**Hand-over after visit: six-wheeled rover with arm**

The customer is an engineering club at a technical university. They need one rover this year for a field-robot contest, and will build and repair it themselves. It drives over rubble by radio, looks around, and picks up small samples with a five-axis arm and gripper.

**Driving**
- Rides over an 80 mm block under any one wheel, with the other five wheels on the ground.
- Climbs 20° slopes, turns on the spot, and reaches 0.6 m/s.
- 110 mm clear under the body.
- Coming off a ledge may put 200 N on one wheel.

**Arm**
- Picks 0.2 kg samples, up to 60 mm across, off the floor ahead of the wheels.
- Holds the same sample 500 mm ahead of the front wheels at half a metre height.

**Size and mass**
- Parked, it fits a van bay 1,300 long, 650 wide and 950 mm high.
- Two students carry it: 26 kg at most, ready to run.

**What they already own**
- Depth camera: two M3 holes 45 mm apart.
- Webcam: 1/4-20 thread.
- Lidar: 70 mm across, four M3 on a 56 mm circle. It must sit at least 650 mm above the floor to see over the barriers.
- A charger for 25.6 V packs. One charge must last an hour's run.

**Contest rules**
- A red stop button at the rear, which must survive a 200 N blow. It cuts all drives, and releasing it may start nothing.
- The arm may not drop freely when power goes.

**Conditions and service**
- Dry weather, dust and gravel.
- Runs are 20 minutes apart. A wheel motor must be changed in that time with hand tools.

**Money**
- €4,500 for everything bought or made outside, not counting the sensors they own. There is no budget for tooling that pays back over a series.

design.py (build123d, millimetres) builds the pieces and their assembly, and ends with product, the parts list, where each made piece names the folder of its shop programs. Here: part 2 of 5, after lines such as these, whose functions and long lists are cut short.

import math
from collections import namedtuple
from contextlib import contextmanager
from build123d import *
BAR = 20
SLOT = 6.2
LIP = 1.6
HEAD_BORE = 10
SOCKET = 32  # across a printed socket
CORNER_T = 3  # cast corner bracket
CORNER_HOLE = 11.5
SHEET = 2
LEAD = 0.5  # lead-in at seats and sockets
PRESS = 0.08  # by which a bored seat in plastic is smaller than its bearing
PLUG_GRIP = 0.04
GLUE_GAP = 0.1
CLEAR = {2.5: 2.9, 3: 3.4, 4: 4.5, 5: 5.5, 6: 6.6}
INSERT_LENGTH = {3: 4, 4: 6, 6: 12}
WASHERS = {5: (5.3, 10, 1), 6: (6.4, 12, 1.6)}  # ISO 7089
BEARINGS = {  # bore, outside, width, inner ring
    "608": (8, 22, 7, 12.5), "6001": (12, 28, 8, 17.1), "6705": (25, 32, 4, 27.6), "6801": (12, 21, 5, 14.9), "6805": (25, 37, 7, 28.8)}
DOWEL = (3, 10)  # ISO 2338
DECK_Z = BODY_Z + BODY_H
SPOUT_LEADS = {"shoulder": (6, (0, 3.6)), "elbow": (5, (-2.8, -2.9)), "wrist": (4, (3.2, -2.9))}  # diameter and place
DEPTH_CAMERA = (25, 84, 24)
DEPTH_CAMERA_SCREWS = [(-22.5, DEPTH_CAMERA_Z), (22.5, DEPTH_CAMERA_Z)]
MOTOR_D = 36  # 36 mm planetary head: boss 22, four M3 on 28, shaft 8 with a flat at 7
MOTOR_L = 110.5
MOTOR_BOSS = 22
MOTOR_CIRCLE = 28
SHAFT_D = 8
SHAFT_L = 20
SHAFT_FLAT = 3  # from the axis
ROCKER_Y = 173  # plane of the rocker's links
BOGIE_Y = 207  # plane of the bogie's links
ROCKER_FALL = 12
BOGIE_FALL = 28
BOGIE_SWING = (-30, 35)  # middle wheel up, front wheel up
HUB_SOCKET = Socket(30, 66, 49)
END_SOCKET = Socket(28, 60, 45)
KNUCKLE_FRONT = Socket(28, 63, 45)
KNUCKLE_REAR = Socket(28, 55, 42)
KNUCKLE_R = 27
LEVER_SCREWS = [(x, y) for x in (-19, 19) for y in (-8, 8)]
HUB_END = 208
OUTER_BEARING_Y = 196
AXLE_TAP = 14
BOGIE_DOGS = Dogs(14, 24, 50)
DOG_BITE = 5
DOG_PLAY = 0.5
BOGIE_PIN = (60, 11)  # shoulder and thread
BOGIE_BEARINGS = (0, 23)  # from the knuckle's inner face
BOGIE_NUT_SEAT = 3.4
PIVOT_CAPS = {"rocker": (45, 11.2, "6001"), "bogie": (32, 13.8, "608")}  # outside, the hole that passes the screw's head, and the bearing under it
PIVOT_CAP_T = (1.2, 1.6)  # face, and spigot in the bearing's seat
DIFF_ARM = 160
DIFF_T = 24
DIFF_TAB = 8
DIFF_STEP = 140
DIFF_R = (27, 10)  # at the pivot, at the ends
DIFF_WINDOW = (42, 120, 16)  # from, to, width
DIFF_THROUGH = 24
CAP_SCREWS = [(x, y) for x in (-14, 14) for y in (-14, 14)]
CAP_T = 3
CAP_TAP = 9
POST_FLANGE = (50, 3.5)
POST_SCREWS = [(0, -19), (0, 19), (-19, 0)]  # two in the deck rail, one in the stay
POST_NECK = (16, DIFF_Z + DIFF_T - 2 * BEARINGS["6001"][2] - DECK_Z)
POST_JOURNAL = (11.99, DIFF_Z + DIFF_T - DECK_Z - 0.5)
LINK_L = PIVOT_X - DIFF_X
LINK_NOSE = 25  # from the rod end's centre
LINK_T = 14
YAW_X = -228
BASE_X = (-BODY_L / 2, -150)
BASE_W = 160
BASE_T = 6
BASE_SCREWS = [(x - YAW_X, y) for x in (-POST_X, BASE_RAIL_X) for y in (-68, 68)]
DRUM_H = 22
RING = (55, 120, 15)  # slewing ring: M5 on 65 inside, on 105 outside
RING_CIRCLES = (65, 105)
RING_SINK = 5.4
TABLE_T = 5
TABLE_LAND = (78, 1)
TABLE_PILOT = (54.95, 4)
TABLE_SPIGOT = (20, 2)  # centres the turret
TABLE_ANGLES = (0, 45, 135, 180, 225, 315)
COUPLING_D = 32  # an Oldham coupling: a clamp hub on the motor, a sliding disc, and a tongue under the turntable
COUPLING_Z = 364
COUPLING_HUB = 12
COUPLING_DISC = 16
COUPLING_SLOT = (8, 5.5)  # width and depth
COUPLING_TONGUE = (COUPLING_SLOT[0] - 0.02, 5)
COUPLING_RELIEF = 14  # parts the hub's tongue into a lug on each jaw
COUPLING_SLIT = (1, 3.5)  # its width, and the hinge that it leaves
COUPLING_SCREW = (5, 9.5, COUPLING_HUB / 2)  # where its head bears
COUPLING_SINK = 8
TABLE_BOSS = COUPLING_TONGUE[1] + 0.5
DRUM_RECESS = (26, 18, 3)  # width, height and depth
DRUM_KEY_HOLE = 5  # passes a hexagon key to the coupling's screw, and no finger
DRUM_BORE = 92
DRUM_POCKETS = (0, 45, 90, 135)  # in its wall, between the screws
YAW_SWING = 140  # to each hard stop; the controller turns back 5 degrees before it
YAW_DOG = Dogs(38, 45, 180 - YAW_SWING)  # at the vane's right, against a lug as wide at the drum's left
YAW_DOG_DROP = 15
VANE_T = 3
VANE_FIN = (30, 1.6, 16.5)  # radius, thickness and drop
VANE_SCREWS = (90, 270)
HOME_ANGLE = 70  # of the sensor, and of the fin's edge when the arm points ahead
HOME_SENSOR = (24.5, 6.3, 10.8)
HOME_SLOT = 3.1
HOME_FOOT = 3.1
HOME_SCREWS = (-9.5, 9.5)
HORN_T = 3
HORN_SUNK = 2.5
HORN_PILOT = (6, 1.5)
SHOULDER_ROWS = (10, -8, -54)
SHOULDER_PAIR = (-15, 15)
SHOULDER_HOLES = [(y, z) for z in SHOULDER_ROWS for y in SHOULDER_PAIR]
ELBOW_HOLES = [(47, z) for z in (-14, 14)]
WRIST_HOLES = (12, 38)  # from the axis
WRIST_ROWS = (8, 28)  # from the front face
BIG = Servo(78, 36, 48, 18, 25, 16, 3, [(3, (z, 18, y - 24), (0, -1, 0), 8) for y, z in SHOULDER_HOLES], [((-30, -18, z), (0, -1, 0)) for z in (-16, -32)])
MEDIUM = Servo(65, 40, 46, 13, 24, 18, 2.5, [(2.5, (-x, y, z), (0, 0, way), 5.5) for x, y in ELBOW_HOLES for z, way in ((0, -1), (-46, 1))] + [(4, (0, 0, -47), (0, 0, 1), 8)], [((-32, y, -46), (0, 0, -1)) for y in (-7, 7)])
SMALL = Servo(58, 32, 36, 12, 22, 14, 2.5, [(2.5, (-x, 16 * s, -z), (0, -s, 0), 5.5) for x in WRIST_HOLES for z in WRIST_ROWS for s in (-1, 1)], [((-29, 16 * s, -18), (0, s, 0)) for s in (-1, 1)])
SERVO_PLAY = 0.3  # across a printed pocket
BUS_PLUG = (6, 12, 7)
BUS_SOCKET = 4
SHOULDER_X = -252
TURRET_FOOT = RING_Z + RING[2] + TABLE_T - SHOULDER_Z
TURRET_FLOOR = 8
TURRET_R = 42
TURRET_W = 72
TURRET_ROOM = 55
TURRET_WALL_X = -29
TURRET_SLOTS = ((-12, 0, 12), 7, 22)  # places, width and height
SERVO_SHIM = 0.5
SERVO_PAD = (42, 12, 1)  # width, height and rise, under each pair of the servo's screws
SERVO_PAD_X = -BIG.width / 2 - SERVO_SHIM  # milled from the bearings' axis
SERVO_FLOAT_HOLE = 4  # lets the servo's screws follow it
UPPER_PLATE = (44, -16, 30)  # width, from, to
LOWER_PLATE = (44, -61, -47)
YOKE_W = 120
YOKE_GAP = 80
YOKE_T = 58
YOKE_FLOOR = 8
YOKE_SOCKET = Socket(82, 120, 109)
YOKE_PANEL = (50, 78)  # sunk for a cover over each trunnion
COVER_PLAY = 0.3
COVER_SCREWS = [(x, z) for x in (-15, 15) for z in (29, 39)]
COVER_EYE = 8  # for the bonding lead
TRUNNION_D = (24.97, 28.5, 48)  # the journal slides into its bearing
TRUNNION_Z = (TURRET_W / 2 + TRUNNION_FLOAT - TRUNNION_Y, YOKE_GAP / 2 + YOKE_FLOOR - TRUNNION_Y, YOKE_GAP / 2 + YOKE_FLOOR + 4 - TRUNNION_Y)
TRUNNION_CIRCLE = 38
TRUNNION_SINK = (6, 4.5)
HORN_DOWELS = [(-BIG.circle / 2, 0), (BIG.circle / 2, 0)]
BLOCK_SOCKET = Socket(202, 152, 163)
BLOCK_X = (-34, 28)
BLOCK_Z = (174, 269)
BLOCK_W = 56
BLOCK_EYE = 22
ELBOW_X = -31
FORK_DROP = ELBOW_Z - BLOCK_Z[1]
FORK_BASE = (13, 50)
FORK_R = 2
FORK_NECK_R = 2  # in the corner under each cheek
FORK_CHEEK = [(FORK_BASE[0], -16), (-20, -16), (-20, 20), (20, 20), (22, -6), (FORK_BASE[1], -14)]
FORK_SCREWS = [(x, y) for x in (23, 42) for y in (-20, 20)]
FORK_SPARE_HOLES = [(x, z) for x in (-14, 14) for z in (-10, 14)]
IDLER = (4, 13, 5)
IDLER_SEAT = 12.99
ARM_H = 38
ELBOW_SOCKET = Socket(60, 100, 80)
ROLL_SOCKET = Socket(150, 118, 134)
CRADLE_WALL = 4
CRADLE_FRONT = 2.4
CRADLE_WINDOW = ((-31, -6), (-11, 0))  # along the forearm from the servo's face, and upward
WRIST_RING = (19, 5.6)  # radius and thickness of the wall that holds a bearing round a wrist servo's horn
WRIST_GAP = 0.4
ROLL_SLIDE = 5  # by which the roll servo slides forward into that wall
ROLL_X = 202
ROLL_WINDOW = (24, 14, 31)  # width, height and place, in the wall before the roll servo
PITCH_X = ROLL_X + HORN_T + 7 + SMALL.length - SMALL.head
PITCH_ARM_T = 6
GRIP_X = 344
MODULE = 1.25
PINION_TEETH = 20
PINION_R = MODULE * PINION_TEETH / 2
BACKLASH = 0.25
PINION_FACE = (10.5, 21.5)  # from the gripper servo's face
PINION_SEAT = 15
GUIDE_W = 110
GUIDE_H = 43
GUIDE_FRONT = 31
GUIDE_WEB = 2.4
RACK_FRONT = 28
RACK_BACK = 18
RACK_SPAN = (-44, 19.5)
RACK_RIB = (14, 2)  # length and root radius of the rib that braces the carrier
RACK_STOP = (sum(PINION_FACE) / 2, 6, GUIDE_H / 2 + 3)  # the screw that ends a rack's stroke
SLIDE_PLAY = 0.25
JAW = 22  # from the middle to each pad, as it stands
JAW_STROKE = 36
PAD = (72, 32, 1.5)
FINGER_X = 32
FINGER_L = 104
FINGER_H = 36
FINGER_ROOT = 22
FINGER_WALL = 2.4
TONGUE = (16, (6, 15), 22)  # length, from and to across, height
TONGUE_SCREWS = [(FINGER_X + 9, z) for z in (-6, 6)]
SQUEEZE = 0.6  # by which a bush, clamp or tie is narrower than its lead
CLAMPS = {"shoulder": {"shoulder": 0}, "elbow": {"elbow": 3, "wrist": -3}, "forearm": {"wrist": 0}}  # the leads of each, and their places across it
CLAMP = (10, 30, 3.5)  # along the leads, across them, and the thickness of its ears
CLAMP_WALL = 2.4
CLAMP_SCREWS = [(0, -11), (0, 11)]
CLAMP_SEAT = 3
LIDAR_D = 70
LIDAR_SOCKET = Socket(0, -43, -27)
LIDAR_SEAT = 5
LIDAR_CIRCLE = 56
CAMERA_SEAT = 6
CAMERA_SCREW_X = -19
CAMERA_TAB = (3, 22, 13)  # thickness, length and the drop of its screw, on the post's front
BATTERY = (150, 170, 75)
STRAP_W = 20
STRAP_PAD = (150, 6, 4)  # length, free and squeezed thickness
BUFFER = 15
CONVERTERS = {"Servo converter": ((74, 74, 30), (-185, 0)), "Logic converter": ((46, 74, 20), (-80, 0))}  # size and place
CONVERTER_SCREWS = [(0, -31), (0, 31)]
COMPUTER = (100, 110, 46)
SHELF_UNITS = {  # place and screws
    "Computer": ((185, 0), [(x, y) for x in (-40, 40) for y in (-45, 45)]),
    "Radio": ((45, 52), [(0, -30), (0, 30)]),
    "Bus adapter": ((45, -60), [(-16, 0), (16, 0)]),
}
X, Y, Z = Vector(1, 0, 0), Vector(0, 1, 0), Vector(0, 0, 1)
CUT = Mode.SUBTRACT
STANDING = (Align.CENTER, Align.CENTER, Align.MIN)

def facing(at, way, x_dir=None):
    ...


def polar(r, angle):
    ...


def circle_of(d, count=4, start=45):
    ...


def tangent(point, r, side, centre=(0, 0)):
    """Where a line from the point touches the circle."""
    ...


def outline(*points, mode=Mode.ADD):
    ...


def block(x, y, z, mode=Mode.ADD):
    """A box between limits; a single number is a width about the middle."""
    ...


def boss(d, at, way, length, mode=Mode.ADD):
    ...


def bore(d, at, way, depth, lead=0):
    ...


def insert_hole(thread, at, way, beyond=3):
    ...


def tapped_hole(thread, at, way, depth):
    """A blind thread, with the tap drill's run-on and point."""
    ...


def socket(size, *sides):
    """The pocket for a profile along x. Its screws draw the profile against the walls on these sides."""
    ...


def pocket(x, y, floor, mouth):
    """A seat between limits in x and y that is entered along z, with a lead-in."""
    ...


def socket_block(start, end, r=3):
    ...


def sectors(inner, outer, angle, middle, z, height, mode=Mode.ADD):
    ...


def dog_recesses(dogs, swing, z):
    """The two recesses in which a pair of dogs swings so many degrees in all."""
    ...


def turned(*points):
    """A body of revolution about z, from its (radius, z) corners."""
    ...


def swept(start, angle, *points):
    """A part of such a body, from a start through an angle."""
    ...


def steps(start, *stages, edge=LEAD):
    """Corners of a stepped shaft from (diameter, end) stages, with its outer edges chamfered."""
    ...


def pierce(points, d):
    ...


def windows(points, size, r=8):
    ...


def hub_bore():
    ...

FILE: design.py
def make_rocker_hub():
    inner, end = -SOCKET / 2, HUB_END - ROCKER_Y
    arms = [Rot(0, 0, a) for a in (-ROCKER_FALL, 180 + ROCKER_FALL)]
    with BuildPart() as hub:
        turned(*steps(inner, (56, -inner), (48, end), edge=1.5))
        with Locations(*arms):
            block((0, HUB_SOCKET.mouth), SOCKET, SOCKET)
            socket(HUB_SOCKET, Z)
        bore(22, (0, 0, inner), Z, end - inner)
        bore(30, (0, 0, inner), Z, 2.4, LEAD)
        bore(BEARINGS["6001"][1] - PRESS, (0, 0, end), -Z, HUB_END - OUTER_BEARING_Y, LEAD)
        for x, y in LEVER_SCREWS:
            insert_hole(4, (x, y, inner), Z)
    return hub.part


def make_pivot_cap(name):
    (outside, hole, size), (face, spigot) = PIVOT_CAPS[name], PIVOT_CAP_T
    with BuildPart() as cap:
        turned(*steps(-spigot, (BEARINGS[size][1] - PRESS - 2 * GLUE_GAP, 0), (outside, face), edge=0.3))
        bore(hole, Z * face, -Z, face + spigot, 0.3)
    return cap.part


def make_rocker_end():
    half = SOCKET / 2
    with BuildPart() as end:
        turned(*steps(-half, (2 * KNUCKLE_R, half), edge=1))
        block((0, END_SOCKET.mouth), SOCKET, SOCKET)
        socket(END_SOCKET, -Z)
        bore(BEARINGS["608"][0] + 0.1, (0, 0, half), -Z, SOCKET, LEAD)
        bore(18, (0, 0, -half), Z, BOGIE_NUT_SEAT)
        dog_recesses(BOGIE_DOGS, BOGIE_SWING[1] - BOGIE_SWING[0], half - DOG_BITE - DOG_PLAY)
    return end.part


def make_bogie_knuckle_left():
    half = SOCKET / 2
    _, outside, width, _ = BEARINGS["608"]
    with BuildPart() as knuckle:
        turned(*steps(-half, (2 * KNUCKLE_R, half), edge=1))
        arms = ((180, KNUCKLE_FRONT), (-BOGIE_FALL, KNUCKLE_REAR))
        for angle, size in arms:
            with BuildSketch(Plane(Rot(0, 0, angle))):
                RectangleRounded(size.mouth, SOCKET, 3, align=(Align.MIN, Align.CENTER))
            extrude(amount=half, both=True)
        for angle, size in arms:
            with Locations(Rot(0, 0, angle)):
                socket(size, Z)
        bore(17, (0, 0, -half), Z, SOCKET)
        bore(outside - PRESS, (0, 0, -half), Z, width, LEAD)
        bore(outside - PRESS, (0, 0, half), -Z, SOCKET - BOGIE_BEARINGS[1], LEAD)
        reach = BOGIE_Y - ROCKER_Y - SOCKET + DOG_BITE
        sectors(*BOGIE_DOGS, 90 + ROCKER_FALL + sum(BOGIE_SWING) / 2, -half - reach, reach)
    return knuckle.part


def make_bogie_knuckle_right():
    return mirror(make_bogie_knuckle_left(), Plane.YZ)


# ================================================================ Differential
def bar_outline():
    middle, end = DIFF_R
    lean = math.degrees(math.asin((middle - end) / DIFF_ARM))
    (a, b), (c, d) = polar(middle, lean), polar(end, lean)
    with BuildSketch() as plan:
        with BuildLine():
            for s in (-1, 1):
                ThreePointArc((s * a, -b), (s * middle, 0), (s * a, b))
                ThreePointArc((-c, s * (DIFF_ARM + d)), (0, s * (DIFF_ARM + end)), (c, s * (DIFF_ARM + d)))
                for t in (-1, 1):
                    Line((t * a, s * b), (t * c, s * (DIFF_ARM + d)))
        make_face()
    return plan.sketch


def make_differential_bar():
    _, outside, width, _ = BEARINGS["6001"]
    start, stop, across = DIFF_WINDOW
    with BuildPart() as bar:
        extrude(bar_outline(), amount=DIFF_T, dir=Z)
        with BuildSketch():
            with Locations((0, (start + stop) / 2), (0, -(start + stop) / 2)):
                SlotCenterToCenter(stop - start, across, rotation=90)
        extrude(amount=DIFF_T, mode=CUT)
        bore(DIFF_THROUGH, (0, 0, 0), Z, DIFF_T)
        bore(outside - PRESS, (0, 0, DIFF_T), -Z, 2 * width, LEAD)
        for s in (-1, 1):
            block(2 * DIFF_R[0], (s * DIFF_STEP, s * (DIFF_ARM + DIFF_R[1])), (DIFF_TAB, DIFF_T), CUT)
            bore(6.2, (0, s * DIFF_ARM, 0), Z, DIFF_TAB)
        for x, y in CAP_SCREWS:
            tapped_hole(3, (x, y, DIFF_T), -Z, CAP_TAP)
    return bar.part


def make_bar_cap():
    with BuildPart() as cap:
        turned(*steps(0, (49, CAP_T)))
        bore(DIFF_THROUGH, (0, 0, 0), Z, CAP_T)
        for x, y in CAP_SCREWS:
            bore(CLEAR[3], (x, y, 0), Z, CAP_T)
    return cap.part


def bar_post_outline():
    return steps(0, POST_FLANGE, POST_NECK, POST_JOURNAL)


def make_bar_post():
    with BuildPart() as post:
        turned(*bar_post_outline())
        tapped_hole(6, Z * POST_JOURNAL[1], -Z, AXLE_TAP)
        for x, y in POST_SCREWS:
            bore(CLEAR[5], (x, y, 0), Z, POST_FLANGE[1])
    return post.part


def make_differential_link():
    nose = LINK_NOSE - LINK_L
    with BuildPart() as link:
        with BuildSketch():
            outline((0, 13), (nose + 14, 11), (nose, 8), (nose, -8), (nose + 14, -11), (0, -13))
            Circle(13)
        extrude(amount=LINK_T / 2, both=True)
        bore(12, (0, 0, -LINK_T / 2), Z, LINK_T)
        bore(14 + GLUE_GAP, (0, 0, LINK_T / 2), -Z, LINK_T / 2 + 2, LEAD)  # seat of a GE 6 spherical bearing
        insert_hole(6, (nose, 0, 0), X, 6)
    return link.part


# ================================================================ Lead clamps; x runs along the leads
CLAMP_SEATS = {  # on the turret, the elbow block and the elbow socket
    "shoulder": facing((42, -TURRET_W / 2 - CLAMP_SEAT, -64), -Y, X),
    "elbow": facing((0, BLOCK_W / 2 + CLAMP_SEAT, BLOCK_Z[1] - 14), Y, Z),
    "forearm": facing((ELBOW_SOCKET.mouth - 8, -SOCKET / 2 - CLAMP_SEAT, 0), -Y, X),
}


def clamp_seat(name):
    with Locations(CLAMP_SEATS[name]):
        block(*CLAMP[:2], (-CLAMP_SEAT, 0))
        for x, y in CLAMP_SCREWS:
            insert_hole(3, (x, y, 0), -Z, 2)


def make_lead_clamp(name):
    long, wide, ears = CLAMP
    leads = [(SPOUT_LEADS[lead][0], y) for lead, y in CLAMPS[name].items()]
    with BuildPart() as clamp:
        block(long, wide, (0, ears))
        block(long, wide / 2, (0, max(leads)[0] - SQUEEZE + CLAMP_WALL))
        chamfer(clamp.edges().filter_by(Axis.X).group_by(Axis.Z)[-1], 1)
        for d, y in leads:
            z = d / 2 - SQUEEZE
            block(long, (y - d / 2, y + d / 2), (0, z), CUT)
            for s in (-1, 1):
                bore(d, (s * long / 2, y, z), X * -s, long / 2, LEAD)
        for x, y in CLAMP_SCREWS:
            bore(CLEAR[3], (x, y, 0), Z, ears)
    return clamp.part


# ================================================================ Arm base
RING_SCREWS = circle_of(RING_CIRCLES[1], 8, 22.5)
TABLE_SCREWS = [polar(RING_CIRCLES[0] / 2, a) for a in TABLE_ANGLES]
VANE_HOLES = [polar(RING_CIRCLES[0] / 2, a) for a in VANE_SCREWS]
HOME_HOLES = [polar(VANE_FIN[0] + x, HOME_ANGLE) for x in HOME_SCREWS]


def base_plate_outline():
    with BuildSketch() as plan:
        with Locations((sum(BASE_X) / 2 - YAW_X, 0)):
            RectangleRounded(BASE_X[1] - BASE_X[0], BASE_W, 3)
        Circle((MOTOR_BOSS + 0.3) / 2, mode=CUT)
        with PolarLocations(33, 3, start_angle=180, angular_range=270):
            SlotOverall(36, 18, rotation=90, mode=CUT)  # under the drum
    return plan.sketch


def make_base_plate():
    with BuildPart() as plate:
        with BuildSketch():
            add(base_plate_outline())
            pierce(BASE_SCREWS, CLEAR[5])
            pierce(circle_of(MOTOR_CIRCLE), CLEAR[3])
            pierce(RING_SCREWS, 5)
            pierce(HOME_HOLES, 3)
        extrude(amount=BASE_T)
    return plate.part


def make_base_drum():
    with BuildPart() as drum:
        with BuildSketch():
            Circle(RING[1] / 2)
            Circle(DRUM_BORE / 2, mode=CUT)
            with Locations(*[Rot(0, 0, angle) * Pos(DRUM_BORE / 2, 0) for angle in DRUM_POCKETS]):
                RectangleRounded(18, 24, 4, mode=CUT)
            pierce(RING_SCREWS, CLEAR[5])
        extrude(amount=DRUM_H)
        wide, high, deep = DRUM_RECESS
        block((-RING[1], deep - RING[1] / 2), wide, (0, high), CUT)
        bore(DRUM_KEY_HOLE, (0, -COUPLING_SCREW[1], COUPLING_Z + COUPLING_SCREW[2] - DECK_Z - BASE_T), -X, RING[1])
        inner, wall = YAW_DOG.inner, DRUM_BORE / 2
        swept(270 - YAW_DOG.angle / 2, YAW_DOG.angle, (inner, 0), (wall + 1, 0), (wall + 1, DRUM_H), (wall, DRUM_H), (inner, DRUM_H - wall + inner))  # stop lug
    return drum.part


def make_yaw_vane():
    """Turns under the slewing ring. Its fin darkens the sensor all along one half of the swing, so the way home is always known; its dog ends the swing."""
    (r, thick, drop), inside, rim = VANE_FIN, RING[0] / 2 - 2, 41
    with BuildPart() as vane:
        turned((inside, 0), (rim, 0), (rim, -VANE_T), (inside, -VANE_T))
        swept(HOME_ANGLE - YAW_SWING - 5, YAW_SWING + 5, (r - thick / 2, 0), (r + thick / 2, 0), (r + thick / 2, -drop), (r - thick / 2, -drop))
        swept(90 - YAW_DOG.angle / 2, YAW_DOG.angle, (YAW_DOG.inner, 0), (rim, 0), (YAW_DOG.outer, rim - YAW_DOG.outer), (YAW_DOG.outer, -YAW_DOG_DROP), (YAW_DOG.inner, -YAW_DOG_DROP))
        for x, y in VANE_HOLES:
            bore(CLEAR[5], (x, y, 0), -Z, VANE_T)
    return vane.part


def coupling_hub_outline():
    return steps(0, (COUPLING_D, COUPLING_HUB + COUPLING_TONGUE[1]), edge=0.4)


def make_coupling_hub():
    """Its screw draws the flat of its D bore onto the flat of the motor's shaft."""
    (wide, high), (slit, hinge), r = COUPLING_TONGUE, COUPLING_SLIT, COUPLING_D / 2
    top = COUPLING_HUB + high
    with BuildPart() as hub:
        turned(*coupling_hub_outline())
        extrude(hub_bore(), amount=top, mode=CUT)
        bore(2 * SHAFT_FLAT, (0, 0, 0), Z, top, SHAFT_D / 2 - SHAFT_FLAT + LEAD)
        bore(COUPLING_RELIEF, Z * top, -Z, high)
        for s in (-1, 1):
            block(COUPLING_D, (s * wide / 2, s * COUPLING_D), (COUPLING_HUB, top), CUT)
        bore(COUPLING_SINK, COUPLING_SCREW, X, r)
        bore(CLEAR[4], COUPLING_SCREW, -X, COUPLING_SCREW[0])
        bore(4, COUPLING_SCREW, -X, COUPLING_D)
        block(slit, (hinge - r, COUPLING_D), (0, top), CUT)
    return hub.part


def coupling_disc_outline():
    return steps(0, (COUPLING_D, COUPLING_DISC), edge=0.4)


def make_coupling_disc():
    wide, deep = COUPLING_SLOT
    with BuildPart() as disc:
        turned(*coupling_disc_outline())
        pocket(2 * COUPLING_D, wide, deep, 0)
        pocket(wide, 2 * COUPLING_D, COUPLING_DISC - deep, COUPLING_DISC)
    return disc.part


def turntable_outline():
    below = -TABLE_PILOT[1]
    return steps(below - TABLE_BOSS, (COUPLING_D, below), (TABLE_PILOT[0], 0), (TABLE_LAND[0], TABLE_LAND[1]), (RING[1], TABLE_T), (TABLE_SPIGOT[0], TABLE_T + TABLE_SPIGOT[1]), edge=0.4)


def make_turntable():
    tip, (wide, high) = -TABLE_PILOT[1] - TABLE_BOSS, COUPLING_TONGUE
    with BuildPart() as table:
        turned(*turntable_outline())
        for s in (-1, 1):
            block((s * wide / 2, s * COUPLING_D), COUPLING_D, (tip, tip + high), CUT)
        for x, y in TABLE_SCREWS:
            bore(CLEAR[5], (x, y, 0), Z, TABLE_T)
    return table.part


def make_turret():
    front, rear, floor = (-28, TURRET_FOOT), (68, TURRET_FOOT + 14), TURRET_FOOT + TURRET_FLOOR
    _, outside, width, _ = BEARINGS["6805"]
    *pad, rise = SERVO_PAD
    with BuildPart() as turret:
        with BuildSketch(Plane.XZ):
            outline(front, (rear[0], TURRET_FOOT), rear, tangent(rear, TURRET_R, 1), tangent(front, TURRET_R, -1))
            Circle(TURRET_R)
        extrude(amount=TURRET_W / 2, both=True)
        block((SERVO_PAD_X - rise, 80), TURRET_ROOM, (floor, 50), CUT)
        with Locations(*[Z * z for z in SHOULDER_ROWS]):
            block((SERVO_PAD_X - rise, SERVO_PAD_X), *pad)
        block((TURRET_WALL_X, 0), LOWER_PLATE[0], (LOWER_PLATE[2] + 4, UPPER_PLATE[1] - 4), CUT)  # air for the servo
        block((-50, 0), TURRET_ROOM, (UPPER_PLATE[2] - 4, 50), CUT)
        block((-50, TURRET_WALL_X), TURRET_ROOM, (UPPER_PLATE[1] - 0.5, 50), CUT)
        block((-50, TURRET_WALL_X), LOWER_PLATE[0] + 2, (LOWER_PLATE[1] - 0.5, LOWER_PLATE[2] + 0.5), CUT)
        for s in (-1, 1):
            bore(outside - 4, (0, s * TURRET_W / 2, 0), Y * -s, (TURRET_W - TURRET_ROOM) / 2)
            bore(outside - PRESS, (0, s * TURRET_W / 2, 0), Y * -s, width, LEAD)
        for y, z in SHOULDER_HOLES:
            bore(SERVO_FLOAT_HOLE, (TURRET_WALL_X, y, z), X, -TURRET_WALL_X)
        for x, y in TABLE_SCREWS:
            bore(CLEAR[5], (x + YAW_X - SHOULDER_X, y, TURRET_FOOT), Z, TURRET_FLOOR)
        bore(TABLE_SPIGOT[0] + 0.2, (YAW_X - SHOULDER_X, 0, TURRET_FOOT), Z, TURRET_FLOOR, LEAD)
        places, wide, high = TURRET_SLOTS
        with BuildSketch(Plane.XZ):  # slots low in the side walls
            with Locations(*[(x, floor + 1 + high / 2) for x in places]):
                SlotOverall(high, wide, rotation=90)
        extrude(amount=TURRET_W / 2, both=True, mode=CUT)
        clamp_seat("shoulder")
    return turret.part


def make_servo_shim():
    with BuildPart() as shim:
        with BuildSketch():
            RectangleRounded(*SERVO_PAD[:2], 2)
            pierce([(y, 0) for y in SHOULDER_PAIR], SERVO_FLOAT_HOLE)
        extrude(amount=SERVO_SHIM)
    return shim.part


def make_upper_servo_plate():
    width, low, high = UPPER_PLATE
    with BuildPart() as plate:
        with BuildSketch():
            with Locations((0, (low + high) / 2)):
                RectangleRounded(width, high - low, 3)
            with Locations((0, high)):
                RectangleRounded(14, 30, 3, mode=CUT)
            pierce(SHOULDER_HOLES[:4] + [(-15, high - 7), (15, high - 7)], CLEAR[3])
        extrude(amount=SHEET)
    return plate.part


def make_lower_servo_plate():
    width, low, high = LOWER_PLATE
    with BuildPart() as plate:
        with BuildSketch():
            with Locations((0, (low + high) / 2)):
                RectangleRounded(width, high - low, 3)
            pierce([(0, high + 4)], 16)
            pierce(SHOULDER_HOLES[4:], CLEAR[3])
        extrude(amount=SHEET)
    return plate.part


# ================================================================ Upper arm
UPRIGHT = facing((0, 0, 0), -X, Z)  # a socket's x runs up, its z points to the front and its y to the right


def yoke_panel(play):
    wide, high = (side - 2 * play for side in YOKE_PANEL)
    with BuildSketch() as panel:
        with Locations((0, -wide / 2)):
            Rectangle(wide, high, align=(Align.CENTER, Align.MIN))
        fillet(panel.vertices().group_by(Axis.Y)[0], wide / 2 - 1)
    return panel.sketch


def make_yoke_cover():
    with BuildPart() as cover:
        with BuildSketch():
            add(yoke_panel(COVER_PLAY))
            pierce(COVER_SCREWS, CLEAR[3])
            Circle(COVER_EYE / 2, mode=CUT)
        extrude(amount=SHEET)
    return cover.part


def make_shoulder_yoke():
    w, gap, top, low, roof = YOKE_W / 2, YOKE_GAP / 2, YOKE_SOCKET.mouth, -37, 71
    half = [(25, top), (26, 96), (w, 68), (w, low), (gap, low), (gap, roof - 9), (gap - 9, roof)]
    with BuildPart() as yoke:
        with BuildSketch(Plane.YZ) as front:
            outline(*half, *[(-y, z) for y, z in half[::-1]])
            fillet([v for v in front.vertices() if 67 < v.Y < 69 or 95 < v.Y < 97], 18)
        extrude(amount=YOKE_T / 2, both=True)
        with BuildSketch(Plane.XZ):
            with BuildLine():
                left, right = (-YOKE_T / 2, low + 14), (YOKE_T / 2, low + 14)
                ThreePointArc(left, (0, low), right)
                Polyline(right, (YOKE_T / 2, top), (-YOKE_T / 2, top), left)
            make_face()
        extrude(amount=w, both=True, mode=Mode.INTERSECT)
        for s in (-1, 1):
            extrude(Plane.XZ.offset(-s * w) * yoke_panel(0), amount=SHEET, dir=Y * -s, mode=CUT)
            for x, z in COVER_SCREWS:
                insert_hole(3, (x, s * (w - SHEET), z), Y * -s, 1)
            block(YOKE_T - 16, (s * gap, s * (gap + 11)), (31, 58), CUT)
            block(YOKE_T - 16, (s * 16, s * (gap - 9)), (roof, YOKE_SOCKET.floor + 2), CUT)
            with BuildSketch(Plane.XZ.offset(-s * w)):  # recess for the trunnion's flange, with a 45 degree roof
                r = TRUNNION_D[2] / 2 + 0.3
                Circle(r)
                outline(polar(r, -45), (25, 25 - r * math.sqrt(2)), (25, r * math.sqrt(2) - 25), polar(r, 45))
            extrude(amount=w - gap - YOKE_FLOOR, dir=Y * -s, mode=CUT)
            bore(TRUNNION_D[1] + 0.4, (0, s * (gap + YOKE_FLOOR), 0), Y * -s, YOKE_FLOOR, LEAD)
            for x, z in circle_of(TRUNNION_CIRCLE):
                insert_hole(4, (x, s * (gap + YOKE_FLOOR), z), Y * -s)
        with Locations(UPRIGHT):
            socket(YOKE_SOCKET, Z, -Y)
    return yoke.part


def trunnion_outline():
    return steps(0, *zip(TRUNNION_D, TRUNNION_Z))


def make_trunnion():
    with BuildPart() as trunnion:
        turned(*trunnion_outline())
        for x, y in circle_of(BIG.circle):
            bore(CLEAR[3], (x, y, 0), Z, TRUNNION_Z[2])
            bore(TRUNNION_SINK[0], (x, y, TRUNNION_Z[2]), -Z, TRUNNION_SINK[1])
        for x, y in circle_of(TRUNNION_CIRCLE):
            bore(CLEAR[4], (x, y, TRUNNION_Z[1]), Z, TRUNNION_Z[2])
        for x, y in HORN_DOWELS:
            bore(DOWEL[0], (x, y, 0), Z, TRUNNION_Z[2])
    return trunnion.part


def make_elbow_block():
    (front, back), (low, high), eye = BLOCK_X, BLOCK_Z, 226
    with BuildPart() as elbow:
        block(BLOCK_X, BLOCK_W, BLOCK_Z)
        fillet(elbow.edges().filter_by(Axis.Z), 4)
        chamfer(elbow.edges().group_by(Axis.Z)[0], 3)
        with Locations(UPRIGHT):
            socket_block(BLOCK_SOCKET.mouth, low)
            socket(BLOCK_SOCKET, Z, -Y)
        block((front + 5, back - 5), BLOCK_W - 10, (BLOCK_SOCKET.floor + 6, eye + 14), CUT)  # chamber for the leads
        block((front + 17, back - 5), BLOCK_W - 10, (eye, high - 13), CUT)
        for s in (-1, 1):
            block((front + 5, back - 5), (s * SOCKET / 2, s * (BLOCK_W / 2 - 5)), (low + 6, eye), CUT)
        bore(BLOCK_EYE, (0, -BLOCK_W / 2, eye - 1), Y, BLOCK_W)
        for y, way in ((BLOCK_W / 2, -Y), (BLOCK_W / 2 - 5, Y)):  # the leads leave by the right eye, whose edges are broken
            bore(BLOCK_EYE, (0, y, eye - 1), way, 5, 1.5)
        clamp_seat("elbow")
        with BuildSketch(Plane.YZ.offset(front)):
            with Locations((0, eye - 1)):
                SlotOverall(26, 20, rotation=90)
        extrude(amount=8, mode=CUT)
        with BuildSketch(Plane.YZ.offset(front)):  # the leads come up here
            with Locations((0, low)):
                SlotOverall(52, 20, rotation=90)
        extrude(amount=14, mode=CUT)
        block((front + 4, front + 19), 20, (low + 12, eye), CUT)  # wide enough for their plugs
        with BuildSketch(Plane.XZ):  # room for the servo as the elbow folds
            outline((front, high), (front + 15.5, high), (front, high - 27))
        extrude(amount=MEDIUM.depth / 2 + 1, both=True, mode=CUT)
        with BuildSketch(Plane.XZ.offset(-BLOCK_W / 2)):  # the far cheek flares toward the servo
            with BuildLine():
                Polyline((front, high - 36), (front + 4, high - 36), (front + 4, high), (front - 12, high))
                RadiusArc((front - 12, high), (front, high - 36), 60)
            make_face()
        extrude(amount=BLOCK_W / 2 - MEDIUM.depth / 2 - 1)
        for x, y in FORK_SCREWS:
            insert_hole(4, (ELBOW_X + x, y, high), -Z)
    return elbow.part


FORK_SILL = SHEET + FORK_R - FORK_DROP  # where the cheeks leave the bends


def fork_cheek(horn):
    with BuildSketch() as cheek:
        outline((FORK_BASE[0], FORK_SILL), *FORK_CHEEK, (FORK_BASE[1], FORK_SILL))
        fillet([v for v in cheek.vertices() if v.X < 0 or v.Y > -10], 5)
        fillet(cheek.vertices().sort_by_distance(FORK_CHEEK[0])[0], FORK_NECK_R)
        pierce(FORK_SPARE_HOLES, CLEAR[2.5])
        if horn:
            pierce(circle_of(MEDIUM.circle), CLEAR[2.5])
            Circle(4, mode=CUT)
        else:
            Circle(IDLER_SEAT / 2, mode=CUT)
    return cheek.sketch


def make_elbow_fork():
    with BuildPart() as fork:
        with BuildSketch(Plane.YZ.offset(FORK_BASE[0])) as base:
            for inset, mode in ((0, Mode.ADD), (SHEET, CUT)):
                with Locations((0, inset - FORK_DROP)):
                    RectangleRounded(BLOCK_W - 2 * inset, FORK_DROP, FORK_R + SHEET - inset, align=(Align.CENTER, Align.MIN), mode=mode)
            with Locations((0, FORK_SILL)):
                Rectangle(BLOCK_W, FORK_DROP, align=(Align.CENTER, Align.MIN), mode=CUT)
        extrude(amount=FORK_BASE[1] - FORK_BASE[0])
        for s in (-1, 1):
            extrude(Plane.XZ.offset(-s * BLOCK_W / 2) * fork_cheek(s < 0), amount=SHEET, dir=Y * -s)
        for x, y in FORK_SCREWS:
            bore(CLEAR[4], (x, y, -FORK_DROP), Z, SHEET)
    return fork.part

# ================================================================ Forearm and gripper; y points to the rover's left
def make_elbow_socket():
    tail, ear = MEDIUM.length - MEDIUM.head, MEDIUM.depth / 2 + CRADLE_WALL
    half = [(42, ear), (tail + 6, ear), (tail + 18, SOCKET / 2), (ELBOW_SOCKET.mouth, SOCKET / 2)]
    with BuildPart() as holder:
        with BuildSketch():
            outline(*half, *[(x, -y) for x, y in half[::-1]])
        extrude(amount=ARM_H / 2, both=True)
        chamfer(holder.edges().filter_by(Axis.X).group_by(Axis.X)[-1], 1.5)
        with Locations(facing((0, 0, 0), X, Y)):
            pocket(MEDIUM.depth + SERVO_PLAY, ARM_H + 2, tail, half[0][0])
        socket(ELBOW_SOCKET, Y)
        for x, z in ELBOW_HOLES:
            bore(CLEAR[2.5], (x, -ear, z), Y, 2 * ear)
        clamp_seat("forearm")
    return holder.part


def cradle_window(face, width):
    (a, b), (low, high) = CRADLE_WINDOW
    with BuildSketch(Plane.XZ) as window:
        with Locations((face + (a + b) / 2, (low + high) / 2)):
            RectangleRounded(b - a, high - low, 1.5)
    extrude(window.sketch, amount=width / 2, both=True, mode=CUT)


def servo_cradle(face, back, slide=0):
    """The pocket in which a wrist servo stands with its horn to the front."""
    rear, wide, top = face - SMALL.depth - slide, SMALL.width + 2 * CRADLE_WALL, SMALL.length - SMALL.head - 2
    with BuildSketch(Plane.XZ) as side:
        outline((back, -ARM_H / 2), (face + CRADLE_FRONT, -ARM_H / 2), (face + CRADLE_FRONT, top), (face - 4, top), (face - 4, ARM_H / 2),
                (rear + 3, ARM_H / 2), (rear + 3, top), (rear - 4, top), (back, ARM_H / 2))
    extrude(side.sketch, amount=wide / 2, both=True)
    pocket((rear - SERVO_PLAY, face), SMALL.width + SERVO_PLAY, -SMALL.head, top)
    block((rear + 5, face - 5), SMALL.width - 8, (-ARM_H / 2, 0), CUT)  # air for the servo
    cradle_window(face, wide)
    for row in WRIST_ROWS:
        bore(CLEAR[2.5], (face - row, -wide / 2, WRIST_HOLES[0]), Y, wide)
    return top


def horn_bearing_seat():
    """In a wall that lies on a wrist servo's face, z = 0. The bearing is bonded in, which lets it settle in line with the horn."""
    _, outside, width, _ = BEARINGS["6705"]
    bore(outside - 1.6, (0, 0, 0), Z, WRIST_RING[1])
    bore(outside + GLUE_GAP, Z * WRIST_RING[1], -Z, width, LEAD)


def horn_journal(length):
    """What a wrist servo turns: it reaches over the horn into that bearing, and is screwed on through a wall that ends at this length."""
    inside, _, width, ring = BEARINGS["6705"]
    with Locations(Z * (WRIST_RING[1] - width)):
        Cone((inside - GLUE_GAP) / 2 - 0.3, (inside - GLUE_GAP) / 2, 0.3, align=STANDING)
        boss(inside - GLUE_GAP, Z * 0.3, Z, width)
    boss(ring - 0.6, Z * WRIST_RING[1], Z, WRIST_GAP)
    bore(SMALL.horn + 0.4, (0, 0, 0), Z, HORN_T)
    bore(HORN_PILOT[0] + 0.1, Z * HORN_T, Z, length - HORN_T, 0.3)
    for x, y in circle_of(SMALL.circle):
        bore(CLEAR[2.5], (x, y, 0), Z, length)
        bore(5, (x, y, HORN_T + CRADLE_WALL), Z, length - HORN_T - CRADLE_WALL)


ROLL_FACE = facing(X * ROLL_X, X, -Z)
PITCH_FACE = facing((PITCH_X, -SMALL.depth / 2, 0), -Y, X)


def make_roll_holder():
    with BuildPart() as holder:
        block((ROLL_SOCKET.mouth, ROLL_SOCKET.floor), SOCKET, ARM_H)
        chamfer(holder.edges().filter_by(Axis.X), 1.5)
        servo_cradle(ROLL_X, ROLL_SOCKET.floor - 4, ROLL_SLIDE)
        socket(ROLL_SOCKET, Y)
        with BuildSketch(Plane.YZ.offset(ROLL_X)):
            with Locations((0, ROLL_WINDOW[2])):
                RectangleRounded(*ROLL_WINDOW[:2], 2)
        extrude(amount=CRADLE_FRONT, mode=CUT)
        with Locations(ROLL_FACE):
            boss(2 * WRIST_RING[0] - 0.4, (0, 0, 0), Z, WRIST_RING[1])
            horn_bearing_seat()
    return holder.part


def make_wrist_cradle():
    back, tail = ROLL_X + WRIST_RING[1] + WRIST_GAP, PITCH_X + SMALL.head - SMALL.length
    tall, (r, thick) = SMALL.width + 2 * CRADLE_WALL, WRIST_RING
    with BuildPart() as cradle:
        block((back, tail + 13), SMALL.depth, tall)
        with Locations(facing((0, 0, 0), Y, X)):
            pocket((tail - SERVO_PLAY, PITCH_X), SMALL.width + SERVO_PLAY, -SMALL.depth / 2, SMALL.depth / 2)
        with BuildSketch(Plane.XZ.offset(SMALL.depth / 2)):  # wall on the horn's side
            corners = [(tail + 13, s * tall / 2) for s in (-1, 1)]
            outline((back, -tall / 2), corners[0], tangent(corners[0], r, 1, (PITCH_X, 0)), tangent(corners[1], r, -1, (PITCH_X, 0)), corners[1], (back, tall / 2))
            with Locations((PITCH_X, 0)):
                Circle(r)
            windows([(tail + 14, 0)], (20, 22), 4)
        extrude(amount=thick)
        with Locations(PITCH_FACE):
            horn_bearing_seat()
        with Locations(ROLL_FACE):
            horn_journal(tail - ROLL_X)
        for row in WRIST_ROWS:
            bore(CLEAR[2.5], (PITCH_X - WRIST_HOLES[1], row - SMALL.depth / 2, -tall / 2), Z, tall)
    return cradle.part


def make_gripper_holder():
    arm, back, hub = -SMALL.depth / 2 - WRIST_RING[1] - WRIST_GAP, PITCH_X + 26, 15
    with BuildPart() as holder:
        top = servo_cradle(GRIP_X, back)
        with BuildSketch(Plane.XZ.offset(-arm)):  # arm to the pitch servo's horn
            outline((PITCH_X, hub), (back, ARM_H / 2), (back + 18, ARM_H / 2), (back + 18, -ARM_H / 2), (back, -ARM_H / 2), (PITCH_X, -hub))
            with Locations((PITCH_X, 0)):
                Circle(hub)
        extrude(amount=PITCH_ARM_T)
        block((back, back + 18), (arm, -SMALL.width / 2), ARM_H)
        block((back + 3, GRIP_X - SMALL.depth - 4), SMALL.width, (-ARM_H / 2, top), CUT)  # hollow, and a way for the lead
        with BuildSketch(Plane.YZ.offset(GRIP_X)):  # way for the horn
            with Locations((0, top / 2)):
                SlotCenterToCenter(top, SMALL.horn + 1, rotation=90)
        extrude(amount=CRADLE_FRONT, mode=CUT)
        with Locations(PITCH_FACE):
            horn_journal(WRIST_RING[1] + WRIST_GAP + PITCH_ARM_T)
    return holder.part


RACK_TONGUE = (6.25, RACK_BACK - 3)  # its rear face and its underside


def make_rack_guide():
    cheek, play, end = SMALL.width / 2 + CRADLE_WALL, SLIDE_PLAY, 35
    with BuildPart() as guide:
        block((CRADLE_FRONT, GUIDE_FRONT), GUIDE_W, GUIDE_H)
        with BuildSketch():  # cheeks and their webs
            for s in (-1, 1):
                inside, outside = s * (cheek + SERVO_PLAY / 2), s * (cheek + CRADLE_WALL)
                outline((LEAD - end, inside), (-end, inside + s * LEAD), (-end, outside), (CRADLE_FRONT, outside), (CRADLE_FRONT, inside))
        extrude(amount=ARM_H / 2, both=True)
        cradle_window(0, GUIDE_W)
        with BuildSketch(Plane.XY.offset(-ARM_H / 2), Plane.XY.offset(2)):
            for s in (-1, 1):
                outline((-28, s * (cheek + CRADLE_WALL)), (CRADLE_FRONT, s * (GUIDE_W / 2 - 3)), (CRADLE_FRONT, s * (cheek + CRADLE_WALL)))
        extrude(amount=GUIDE_WEB)
        block((RACK_TONGUE[0] - play, PINION_FACE[0]), GUIDE_W - 2 * GUIDE_WEB, 2 * (RACK_TONGUE[1] - play - GUIDE_WEB), CUT)  # hollow between the slideways
        block((PINION_FACE[0] - 2 * play, RACK_FRONT + play), GUIDE_W, 2 * (RACK_BACK + play), CUT)
        block((RACK_FRONT, GUIDE_FRONT), GUIDE_W, 2 * (RACK_TONGUE[1] + 2 * play), CUT)
        bore(SMALL.horn + 1, (0, 0, 0), X, GUIDE_FRONT)
        for s in (-1, 1):
            block((RACK_TONGUE[0] - play, PINION_FACE[0]), GUIDE_W, (s * (RACK_TONGUE[1] - play), s * (RACK_BACK + play)), CUT)
            seat = (RACK_STOP[0], s * RACK_STOP[1], s * RACK_STOP[2])
            boss(10, seat, Z * -s, RACK_STOP[2] - GUIDE_H / 2)
            insert_hole(3, seat, Z * -s, 0)
            bore(3.1, seat, Z * -s, RACK_STOP[2] - RACK_BACK)
        for row in WRIST_ROWS:
            bore(CLEAR[2.5], (-row, -cheek - CRADLE_WALL, WRIST_HOLES[0]), Y, 2 * (cheek + CRADLE_WALL))
    return guide.part


def make_gripper_pinion():
    base, root, tip, step = PINION_R * math.cos(math.radians(20)), PINION_R - 1.25 * MODULE, PINION_R + MODULE, 360 / PINION_TEETH
    involute = lambda r: math.degrees(math.tan(a := math.acos(base / r)) - a)
    half = lambda r: step / 4 - math.degrees(BACKLASH / 4 / PINION_R) + involute(PINION_R) - involute(r)
    with BuildPart() as pinion:
        with BuildSketch(Plane.XY.offset(PINION_FACE[0])):
            with BuildLine():
                for k in range(PINION_TEETH):
                    for s in (-1, 1):
                        ThreePointArc(*(polar(r, k * step + s * half(r)) for r in (base, PINION_R, tip)))
                        Line(*(polar(r, k * step + s * half(base)) for r in (root, base)))
                    Line(polar(tip, k * step - half(tip)), polar(tip, k * step + half(tip)))
                    Line(polar(root, k * step + half(base)), polar(root, (k + 1) * step - half(base)))
            make_face()
        extrude(amount=PINION_FACE[1] - PINION_FACE[0], dir=Z)
        boss(SMALL.horn - 1, Z * HORN_T, Z, PINION_FACE[0] - HORN_T)
        bore(HORN_PILOT[0] + 0.1, Z * HORN_T, Z, PINION_FACE[1], 0.3)
        for x, y in circle_of(SMALL.circle):
            bore(CLEAR[2.5], (x, y, 0), Z, PINION_FACE[1])
            bore(5, (x, y, PINION_SEAT), Z, PINION_FACE[1])
    return pinion.part


def make_finger_rack():
    """The pad's face is at y = 0."""
    pitch, flank = math.pi * MODULE, math.tan(math.radians(20))
    near, clear, far = PINION_FACE[0] - SLIDE_PLAY, PINION_FACE[1] + 1, RACK_FRONT
    tips, roots, gap = PINION_R - MODULE, PINION_R + 1.25 * MODULE, pitch / 4 + BACKLASH / 4
    wide, narrow = gap + MODULE * flank, gap - 1.25 * MODULE * flank
    with BuildPart() as rack:
        block((near, far), RACK_SPAN, (tips, RACK_BACK))
        with BuildSketch(Plane.YZ.offset(near)):
            with Locations(*[(k * pitch - JAW, 0) for k in range(-5, 8)]):
                outline((-wide, tips), (wide, tips), (narrow, roots), (-narrow, roots))
        extrude(amount=far - near, mode=CUT)
        block((RACK_TONGUE[0], near), RACK_SPAN, (RACK_TONGUE[1], RACK_BACK))
        block((clear, FINGER_X), (PAD[2], RACK_SPAN[1]), (3 * SLIDE_PLAY - tips, RACK_TONGUE[1]))  # carrier
        block((far + 3 * SLIDE_PLAY, FINGER_X), (PAD[2], RACK_SPAN[1]), 2 * RACK_TONGUE[1])
        block((clear, far), (PAD[2] - RACK_RIB[0], PAD[2]), (tips, roots))  # rib; it ends short of the gaps by which the pinion goes in
        fillet(rack.edges().sort_by_distance(((clear + far) / 2, PAD[2], tips))[0], RACK_RIB[1])
        block((FINGER_X, FINGER_X + TONGUE[0]), TONGUE[1], TONGUE[2])
        with BuildSketch(Plane.XY.offset(RACK_BACK)):  # groove for the stop screw
            with Locations((RACK_STOP[0], RACK_STOP[1] - JAW_STROKE / 2)):
                SlotCenterToCenter(JAW_STROKE - 0.6, 3.6, rotation=90)
        extrude(amount=-2, mode=CUT)
        for x, z in TONGUE_SCREWS:
            insert_hole(3, (x, TONGUE[1][1], z), -Y)
    return rack.part


def make_finger():
    inner, root, tip, solid = PAD[2], PAD[2] + FINGER_ROOT, PAD[2] + 5, 20
    cells = range(solid + 2, 64, 11)
    cell, floor = cells.step - FINGER_WALL, inner + FINGER_WALL
    back = lambda x: root + (tip - root) * (x - solid) / (FINGER_L - solid)
    with BuildPart() as finger:
        with BuildSketch() as plan:
            outline((0, inner), (FINGER_L, inner), (FINGER_L, tip), (solid, root), (0, root))
            fillet([v for v in plan.vertices() if v.Y > inner + 1], 2)
        extrude(amount=FINGER_H / 2, both=True)
        with BuildSketch():  # open cells between cross ribs
            for x in cells:
                outline((x, floor), (x + cell, floor), (x + cell, back(x + cell) - FINGER_WALL), (x, back(x) - FINGER_WALL))
        extrude(amount=FINGER_H / 2, both=True, mode=CUT)
        for x in cells:
            block((x + 1.5, x + cell - 1.5), (floor, root), FINGER_H - 12, CUT)
        for z in (-9, 0, 9):
            block((74, FINGER_L - 4), (floor, root), (z - 2, z + 2), CUT)
        block((0, TONGUE[0] + 0.4), (TONGUE[1][0] - 0.3, TONGUE[1][1]), TONGUE[2] + 0.3, CUT)
        for x, z in TONGUE_SCREWS:
            bore(CLEAR[3], (x - FINGER_X, TONGUE[1][1], z), Y, FINGER_ROOT)
            bore(6.4, (x - FINGER_X, TONGUE[1][1] + 6, z), Y, FINGER_ROOT)
    return finger.part


def make_finger_pad():
    with BuildPart() as pad:
        with BuildSketch():
            RectangleRounded(PAD[0], PAD[1], 2)
        extrude(amount=PAD[2])
    return pad.part


# ================================================================ Sensor mounts; z runs up from the post's top
def make_lidar_mount():
    with BuildPart() as mount:
        turned(*steps(0, (LIDAR_D, LIDAR_SEAT)))
        with Locations(UPRIGHT):
            socket_block(LIDAR_SOCKET.mouth, 0)
            socket(LIDAR_SOCKET, Z, -Y)
        for x, y in circle_of(LIDAR_CIRCLE, 4, 0):
            bore(CLEAR[3], (x, y, 0), Z, LIDAR_SEAT)
    return mount.part


def make_camera_plate():
    with BuildPart() as plate:
        with BuildSketch():
            with Locations((-6, 0)):
                RectangleRounded(48, 30, 4)
        extrude(amount=CAMERA_SEAT)
        for y in (-BAR / 2 + LIP / 2, BAR / 2 - LIP / 2):
            block(SLOT - 0.4, (y - LIP / 2, y + LIP / 2), (-3, 0))  # keys in the post's slots
        thick, long, screw = CAMERA_TAB
        block((-BAR / 2 - thick, -BAR / 2), BAR, (-long, 0))
        bore(CLEAR[5], (-BAR / 2, 0, -screw), -X, thick)
        bore(CLEAR[5], (0, 0, 0), Z, CAMERA_SEAT)
        bore(HEAD_BORE + 0.5, (0, 0, CAMERA_SEAT / 2), Z, CAMERA_SEAT)
        bore(CLEAR[6], (CAMERA_SCREW_X, 0, 0), Z, CAMERA_SEAT)
    return plate.part


# ================================================================ Bought parts
def shank(d, length):
    return [(d / 2, 0), (d / 2, 0.12 * d - length), (0.38 * d, -length), (0, -length)]


def hexagon(flats, z, height, mode=Mode.ADD):
    with BuildSketch(Plane.XY.offset(z)) as section:
        RegularPolygon(flats / 2, 6, major_radius=False)
    extrude(section.sketch, amount=height, mode=mode)


def make_cap_screw(d, length):
    head, key = {2.5: (4.5, 2), 3: (5.5, 2.5), 4: (7, 3), 5: (8.5, 4), 6.35: (9.5, 4.8)}[d]
    with BuildPart() as screw:
        turned((0, d), (head / 2 - 0.1 * d, d), (head / 2, 0.9 * d), (head / 2, 0), *shank(d, length))
        hexagon(key, 0.45 * d, d, CUT)
    return screw.part


def make_button_screw(d, length):
    head, key = {3: (5.7, 2), 4: (7.6, 2.5), 5: (9.5, 3), 6: (10.5, 4)}[d]
    high = 0.55 * d
    with BuildPart() as screw:
        with BuildSketch(Plane.XZ):
            with BuildLine():
                Polyline((head / 2, 0.15 * high), (head / 2, 0), *shank(d, length), (0, high), (0.62 * key, high))
                RadiusArc((0.62 * key, high), (head / 2, 0.15 * high), 0.6 * head)
            make_face()
        revolve(axis=Axis.Z)
        hexagon(key, 0.3 * high, high, CUT)
    return screw.part


def make_washer_screw(length):
    """An M5 button screw with its captive washer."""
    _, outside, thickness = WASHERS[5]
    with BuildPart() as screw:
        add(make_button_screw(5, length))
        boss(outside, (0, 0, 0), -Z, thickness)
    return screw.part


def make_dowel():
    with BuildPart() as dowel:
        turned(*steps(0, DOWEL, edge=0.3))
    return dowel.part


def make_shoulder_screw():
    with BuildPart() as screw:
        turned(*steps(-sum(BOGIE_PIN), (6, -BOGIE_PIN[0]), (7.98, 0), (13, 5.5), edge=0.3))
        hexagon(4, 2.2, 4, CUT)
    return screw.part


def make_lock_nut(d):
    flats, body, high = {3: (5.5, 2.4, 4), 4: (7, 3.2, 5), 6: (10, 5.2, 7)}[d]
    with BuildPart() as nut:
        hexagon(flats, 0, body)
        Cylinder(0.45 * flats, high, align=STANDING)
        bore(d, (0, 0, 0), Z, high)
    return nut.part


def make_nut(d, flats, high):
    with BuildPart() as nut:
        hexagon(flats, 0, high)
        bore(d, (0, 0, 0), Z, high)
    return nut.part


def make_ring(inside, outside, length, start=0):
    with BuildPart() as ring:
        turned((inside / 2, start), (outside / 2, start), (outside / 2, start + length), (inside / 2, start + length))
    return ring.part


def make_insert(d):
    return make_ring(d, d + 1, INSERT_LENGTH[d], -INSERT_LENGTH[d])


def make_t_nut():
    long, wide, under, neck = 10, 5.8, 3.1, 1.3
    with BuildPart() as nut:
        with BuildSketch(Plane.YZ):
            outline((-long / 2, 0), (-long / 2, 1 - under), (1 - long / 2, -under), (long / 2 - 1, -under), (long / 2, 1 - under), (long / 2, 0))
        extrude(amount=wide / 2, both=True)
        for length, amount, mode in ((long, -under, Mode.INTERSECT), (wide, neck, Mode.ADD)):
            with BuildSketch() as plan:  # two corners are round, so that it turns one way
                Rectangle(wide, length)
                fillet([v for v in plan.vertices() if v.X * v.Y > 0], wide * 0.45)
            extrude(amount=amount, mode=mode)
        for middle in (90, 270):  # the tongues of its leaf spring press on the slot's flanks and keep it where it is put
            swept(middle - 25, 50, (2.7, -under), (3.1, -under), (3.65, -under - 0.5), (3.45, -under - 0.7))
        bore(5, Z * neck, -Z, under + neck)
    return nut.part


def make_corner_bracket():
    with BuildPart() as bracket:
        with BuildSketch(Plane.XZ):
            outline((0, 0), (BAR, 0), (BAR, CORNER_T), (CORNER_T, BAR), (0, BAR))
        extrude(amount=8.5, both=True)
        block((CORNER_T, BAR), 12, (CORNER_T, BAR), CUT)
        bore(CLEAR[5], X * CORNER_HOLE, Z, CORNER_T)
        bore(CLEAR[5], Z * CORNER_HOLE, X, CORNER_T)
    return bracket.part


def make_bearing_inner(size):
    inside, _, width, ring = BEARINGS[size]
    return make_ring(inside, ring, width)


def make_bearing_outer(size):
    _, outside, width, ring = BEARINGS[size]
    with BuildPart() as outer:
        turned(*steps(0, (outside, width), edge=0.3))
        bore(ring + 0.5, (0, 0, 0), Z, width)
        for z, way in ((0, Z), (width, -Z)):
            bore(outside - (outside - ring) / 3, Z * z, way, 0.4)  # the rubber seals lie back from the faces
    return outer.part


def make_idler_outer():
    _, outside, width = IDLER
    with BuildPart() as outer:
        turned(*steps(0, (outside, width - 1), (outside + 2, width), edge=0.2))
        bore(7.3, (0, 0, 0), Z, width)
    return outer.part


def make_link_bearing_ball():
    with BuildPart() as ball:
        Sphere(5)
        block(10, 10, 6, Mode.INTERSECT)
        Cylinder(3, 6, mode=CUT)
    return ball.part


def make_link_bearing_ring():
    with BuildPart() as ring:
        Cylinder(7, 4)
        Sphere(5.03, mode=CUT)
    return ring.part


RACE_R, RACE_V = 42.5, 4.2


def make_slew_outer():
    _, outside, width = RING
    with BuildPart() as ring:
        r = RACE_R + 0.25
        turned((r, 0), (outside / 2 - 0.7, 0), (outside / 2, 0.7), (outside / 2, width - 0.7), (outside / 2 - 0.7, width), (r, width), (r, width / 2 + RACE_V), (r + RACE_V, width / 2), (r, width / 2 - RACE_V))
        with Locations(*[(x, y, width) for x, y in RING_SCREWS]):
            CounterBoreHole(CLEAR[5] / 2, 4.75, RING_SINK)
    return ring.part


SLEW_HOLES = [(5, (x, y, RING[2]), (0, 0, -1), RING[2]) for x, y in circle_of(RING_CIRCLES[0], 8, 0)]


def tap(holes):
    for hole in holes:
        bore(*hole)


def make_slew_inner():
    inside, _, width = RING
    with BuildPart() as ring:
        r = RACE_R - 0.25
        turned((inside / 2, 0), (r, 0), (r, width / 2 - RACE_V + 0.25), (r + RACE_V, width / 2), (r, width / 2 + RACE_V - 0.25), (r, width), (inside / 2, width))
        tap(SLEW_HOLES)
    return ring.part


HEAD_HOLES = [(3, (x, y, 0), (0, 0, -1), 7) for x, y in circle_of(MOTOR_CIRCLE)]
MOTOR_PLUG = (0, MOTOR_D / 2 + 2, 6 - MOTOR_L)


def planetary_head(length):
    turned(*steps(-length, (MOTOR_D, 0), (MOTOR_BOSS, 2.5), edge=0.4))
    bore(SHAFT_D + 0.2, Z * 2.5, -Z, 9.5)
    tap(HEAD_HOLES)


def make_wheel_motor():
    with BuildPart() as motor:
        planetary_head(39.5)
        turned(*steps(-MOTOR_L, (14, 1.5 - MOTOR_L), (MOTOR_D - 2, 14 - MOTOR_L), (MOTOR_D - 0.2, -39.5), edge=0.6))
        with Locations(MOTOR_PLUG):
            block(15, (-6, 0), 6)  # six-way socket
            block(13, (-3, 0), 4, CUT)
    return motor.part


def make_motor_shaft():
    with BuildPart() as shaft:
        turned(*steps(-7, (SHAFT_D, SHAFT_L), edge=0.4))
        block((SHAFT_FLAT, SHAFT_D), SHAFT_D, (SHAFT_L - 15, SHAFT_L), CUT)
    return shaft.part


YAW_PLUG = (26, 0, -75)


def make_yaw_motor():
    with BuildPart() as motor:
        block(42, 42, (-95, -35))
        chamfer(motor.edges().filter_by(Axis.Z), 4)
        planetary_head(35)
        with Locations(YAW_PLUG):
            block((-6, 0), 16, 8)
    return motor.part


def make_home_sensor():
    long, wide, high = HOME_SENSOR
    with BuildPart() as sensor:
        block(long, wide, (0, HOME_FOOT))
        block(12, wide, (0, high))
        block(HOME_SLOT, wide, (HOME_FOOT, high), CUT)
        for x in HOME_SCREWS:
            bore(3.3, X * x, Z, HOME_FOOT)
    return sensor.part


def bus_sockets(size):
    return [facing(at, way, X) * Pos(0, 0, -BUS_SOCKET) for at, way in size.sockets]


def make_bus_plug():
    with BuildPart() as plug:
        block(BUS_PLUG[0], BUS_PLUG[1], (0, BUS_PLUG[2]))
        block((BUS_PLUG[0] / 2, BUS_PLUG[0] / 2 + 0.8), 4, (BUS_SOCKET, BUS_PLUG[2]))  # key
    return plug.part


def make_servo_case(size):
    with BuildPart() as case:
        block((size.head - size.length, size.head), size.width, (-size.depth, 0))
        chamfer(case.edges().filter_by(Axis.Z).group_by(Axis.X)[-1], size.width / 7)
        fillet(case.edges().filter_by(Axis.Z).group_by(Axis.X)[0], 2)
        bore(size.horn + 0.4, (0, 0, 0), -Z, HORN_SUNK)
        if size is MEDIUM:
            boss(6.5, -Z * size.depth, -Z, 1)  # seat of the idler bearing
            for y in (-16, 16):
                bore(4, (-27, y, 0), -Z, 1)  # wells of the case screws
        if size is SMALL:
            for x in (size.head - 7, size.head - size.length + 4):
                for y in (-11, 11):
                    bore(4, (x, y, -size.depth), Z, 1)  # wells of the case screws
        with Locations(*bus_sockets(size)):
            block(BUS_PLUG[0] - PLUG_GRIP, BUS_PLUG[1] - PLUG_GRIP, (0, BUS_SOCKET), CUT)
        tap(size.holes)
    return case.part


def horn_holes(size):
    return [(size.thread, (x, y, HORN_T), (0, 0, -1), HORN_T + HORN_SUNK) for x, y in circle_of(size.circle)]


def make_servo_horn(size):
    with BuildPart() as horn:
        turned(*steps(-HORN_SUNK, (size.horn, HORN_T), edge=0.3))
        if size is SMALL:
            boss(HORN_PILOT[0], Z * HORN_T, Z, HORN_PILOT[1])
        if size is BIG:
            for x, y in HORN_DOWELS:
                bore(DOWEL[0] + 0.02, (x, y, HORN_T), -Z, HORN_T + HORN_SUNK)
        tap(horn_holes(size))
    return horn.part


def feet(thread, points, depth=6):
    return [(thread, (x, y, 0), (0, 0, 1), depth) for x, y in points]


def case(size, r):
    with BuildSketch() as plan:
        RectangleRounded(size[0], size[1], r)
    extrude(plan.sketch, amount=size[2])


BATTERY_PLUG = (-BATTERY[0] / 2, 50, 50)


def make_battery():
    with BuildPart() as battery:
        case(BATTERY, 5)
        chamfer(battery.edges().group_by(Axis.Z)[-1], 1.5)
        with Locations(BATTERY_PLUG):
            block((-8, 0), 16, 8)  # XT60 socket
    return battery.part


def make_strap_pad():
    with BuildPart() as pad:
        block(STRAP_PAD[0], STRAP_W, (-STRAP_PAD[1], 0))
    return pad.part


def make_converter(name):
    size, _ = CONVERTERS[name]
    with BuildPart() as converter:
        case(size, 3)
        with GridLocations(0, 8, 1, 7):
            block(size[0], 4, (size[2] - 6, size[2]), CUT)
        tap(feet(4, CONVERTER_SCREWS, 8))
    return converter.part


def make_computer():
    with BuildPart() as computer:
        case(COMPUTER, 6)
        bore(44, Z * COMPUTER[2], -Z, 3)  # fan
        with Locations((-COMPUTER[0] / 2, 0, 14)), GridLocations(0, 20, 1, 5):
            block(10, 13, 7, CUT)  # sockets
        tap(feet(3, SHELF_UNITS["Computer"][1]))
    return computer.part


def make_shelf_unit(name, size):
    with BuildPart() as unit:
        case(size, 4)
        chamfer(unit.edges().group_by(Axis.Z)[-1], 1)
        tap(feet(3, SHELF_UNITS[name][1]))
    return unit.part


BUFFER_HOLES = [(4, (0, 0, 0), (0, 0, 1), 5), (4, (0, 0, BUFFER), (0, 0, -1), 5)]


def make_buffer():
    with BuildPart() as buffer:
        Cylinder(BUFFER / 2, BUFFER, align=STANDING)
        tap(BUFFER_HOLES)
    return buffer.part


def make_main_switch():
    with BuildPart() as switch:
        block(28, 16, (-24, 0))
        boss(12, (0, 0, 0), Z, 11)
        boss(5, Z * 9, (0, 0.15, 1), 18)
        with GridLocations(18, 0, 2, 1):
            block(0.8, 6.3, (-33, -24))
    return switch.part


def make_depth_camera():
    deep, wide, high = DEPTH_CAMERA
    with BuildPart() as camera:
        with BuildSketch():
            RectangleRounded(wide, high, 10)
        extrude(amount=deep)
        with BuildSketch(Plane.XY.offset(deep)):
            RectangleRounded(wide - 6, high - 6, 7)
        extrude(amount=-1.5, mode=CUT)
        tap(feet(3, [(x, 0) for x, _ in DEPTH_CAMERA_SCREWS], 5))
    return camera.part


def make_depth_camera_window():
    deep, wide, high = DEPTH_CAMERA
    with BuildPart() as window:
        with BuildSketch(Plane.XY.offset(deep - 1.5)):
            RectangleRounded(wide - 6, high - 6, 7)
        extrude(amount=1.5)
        for x, d in ((-28, 9), (-12, 11), (22, 9), (32, 6)):
            bore(d, (x, 0, deep), -Z, 0.8)
    return window.part


WEBCAM_HOLES = [(6.35, (CAMERA_SCREW_X, 0, 0), (0, 0, 1), 7)]  # 1/4-20 tripod thread
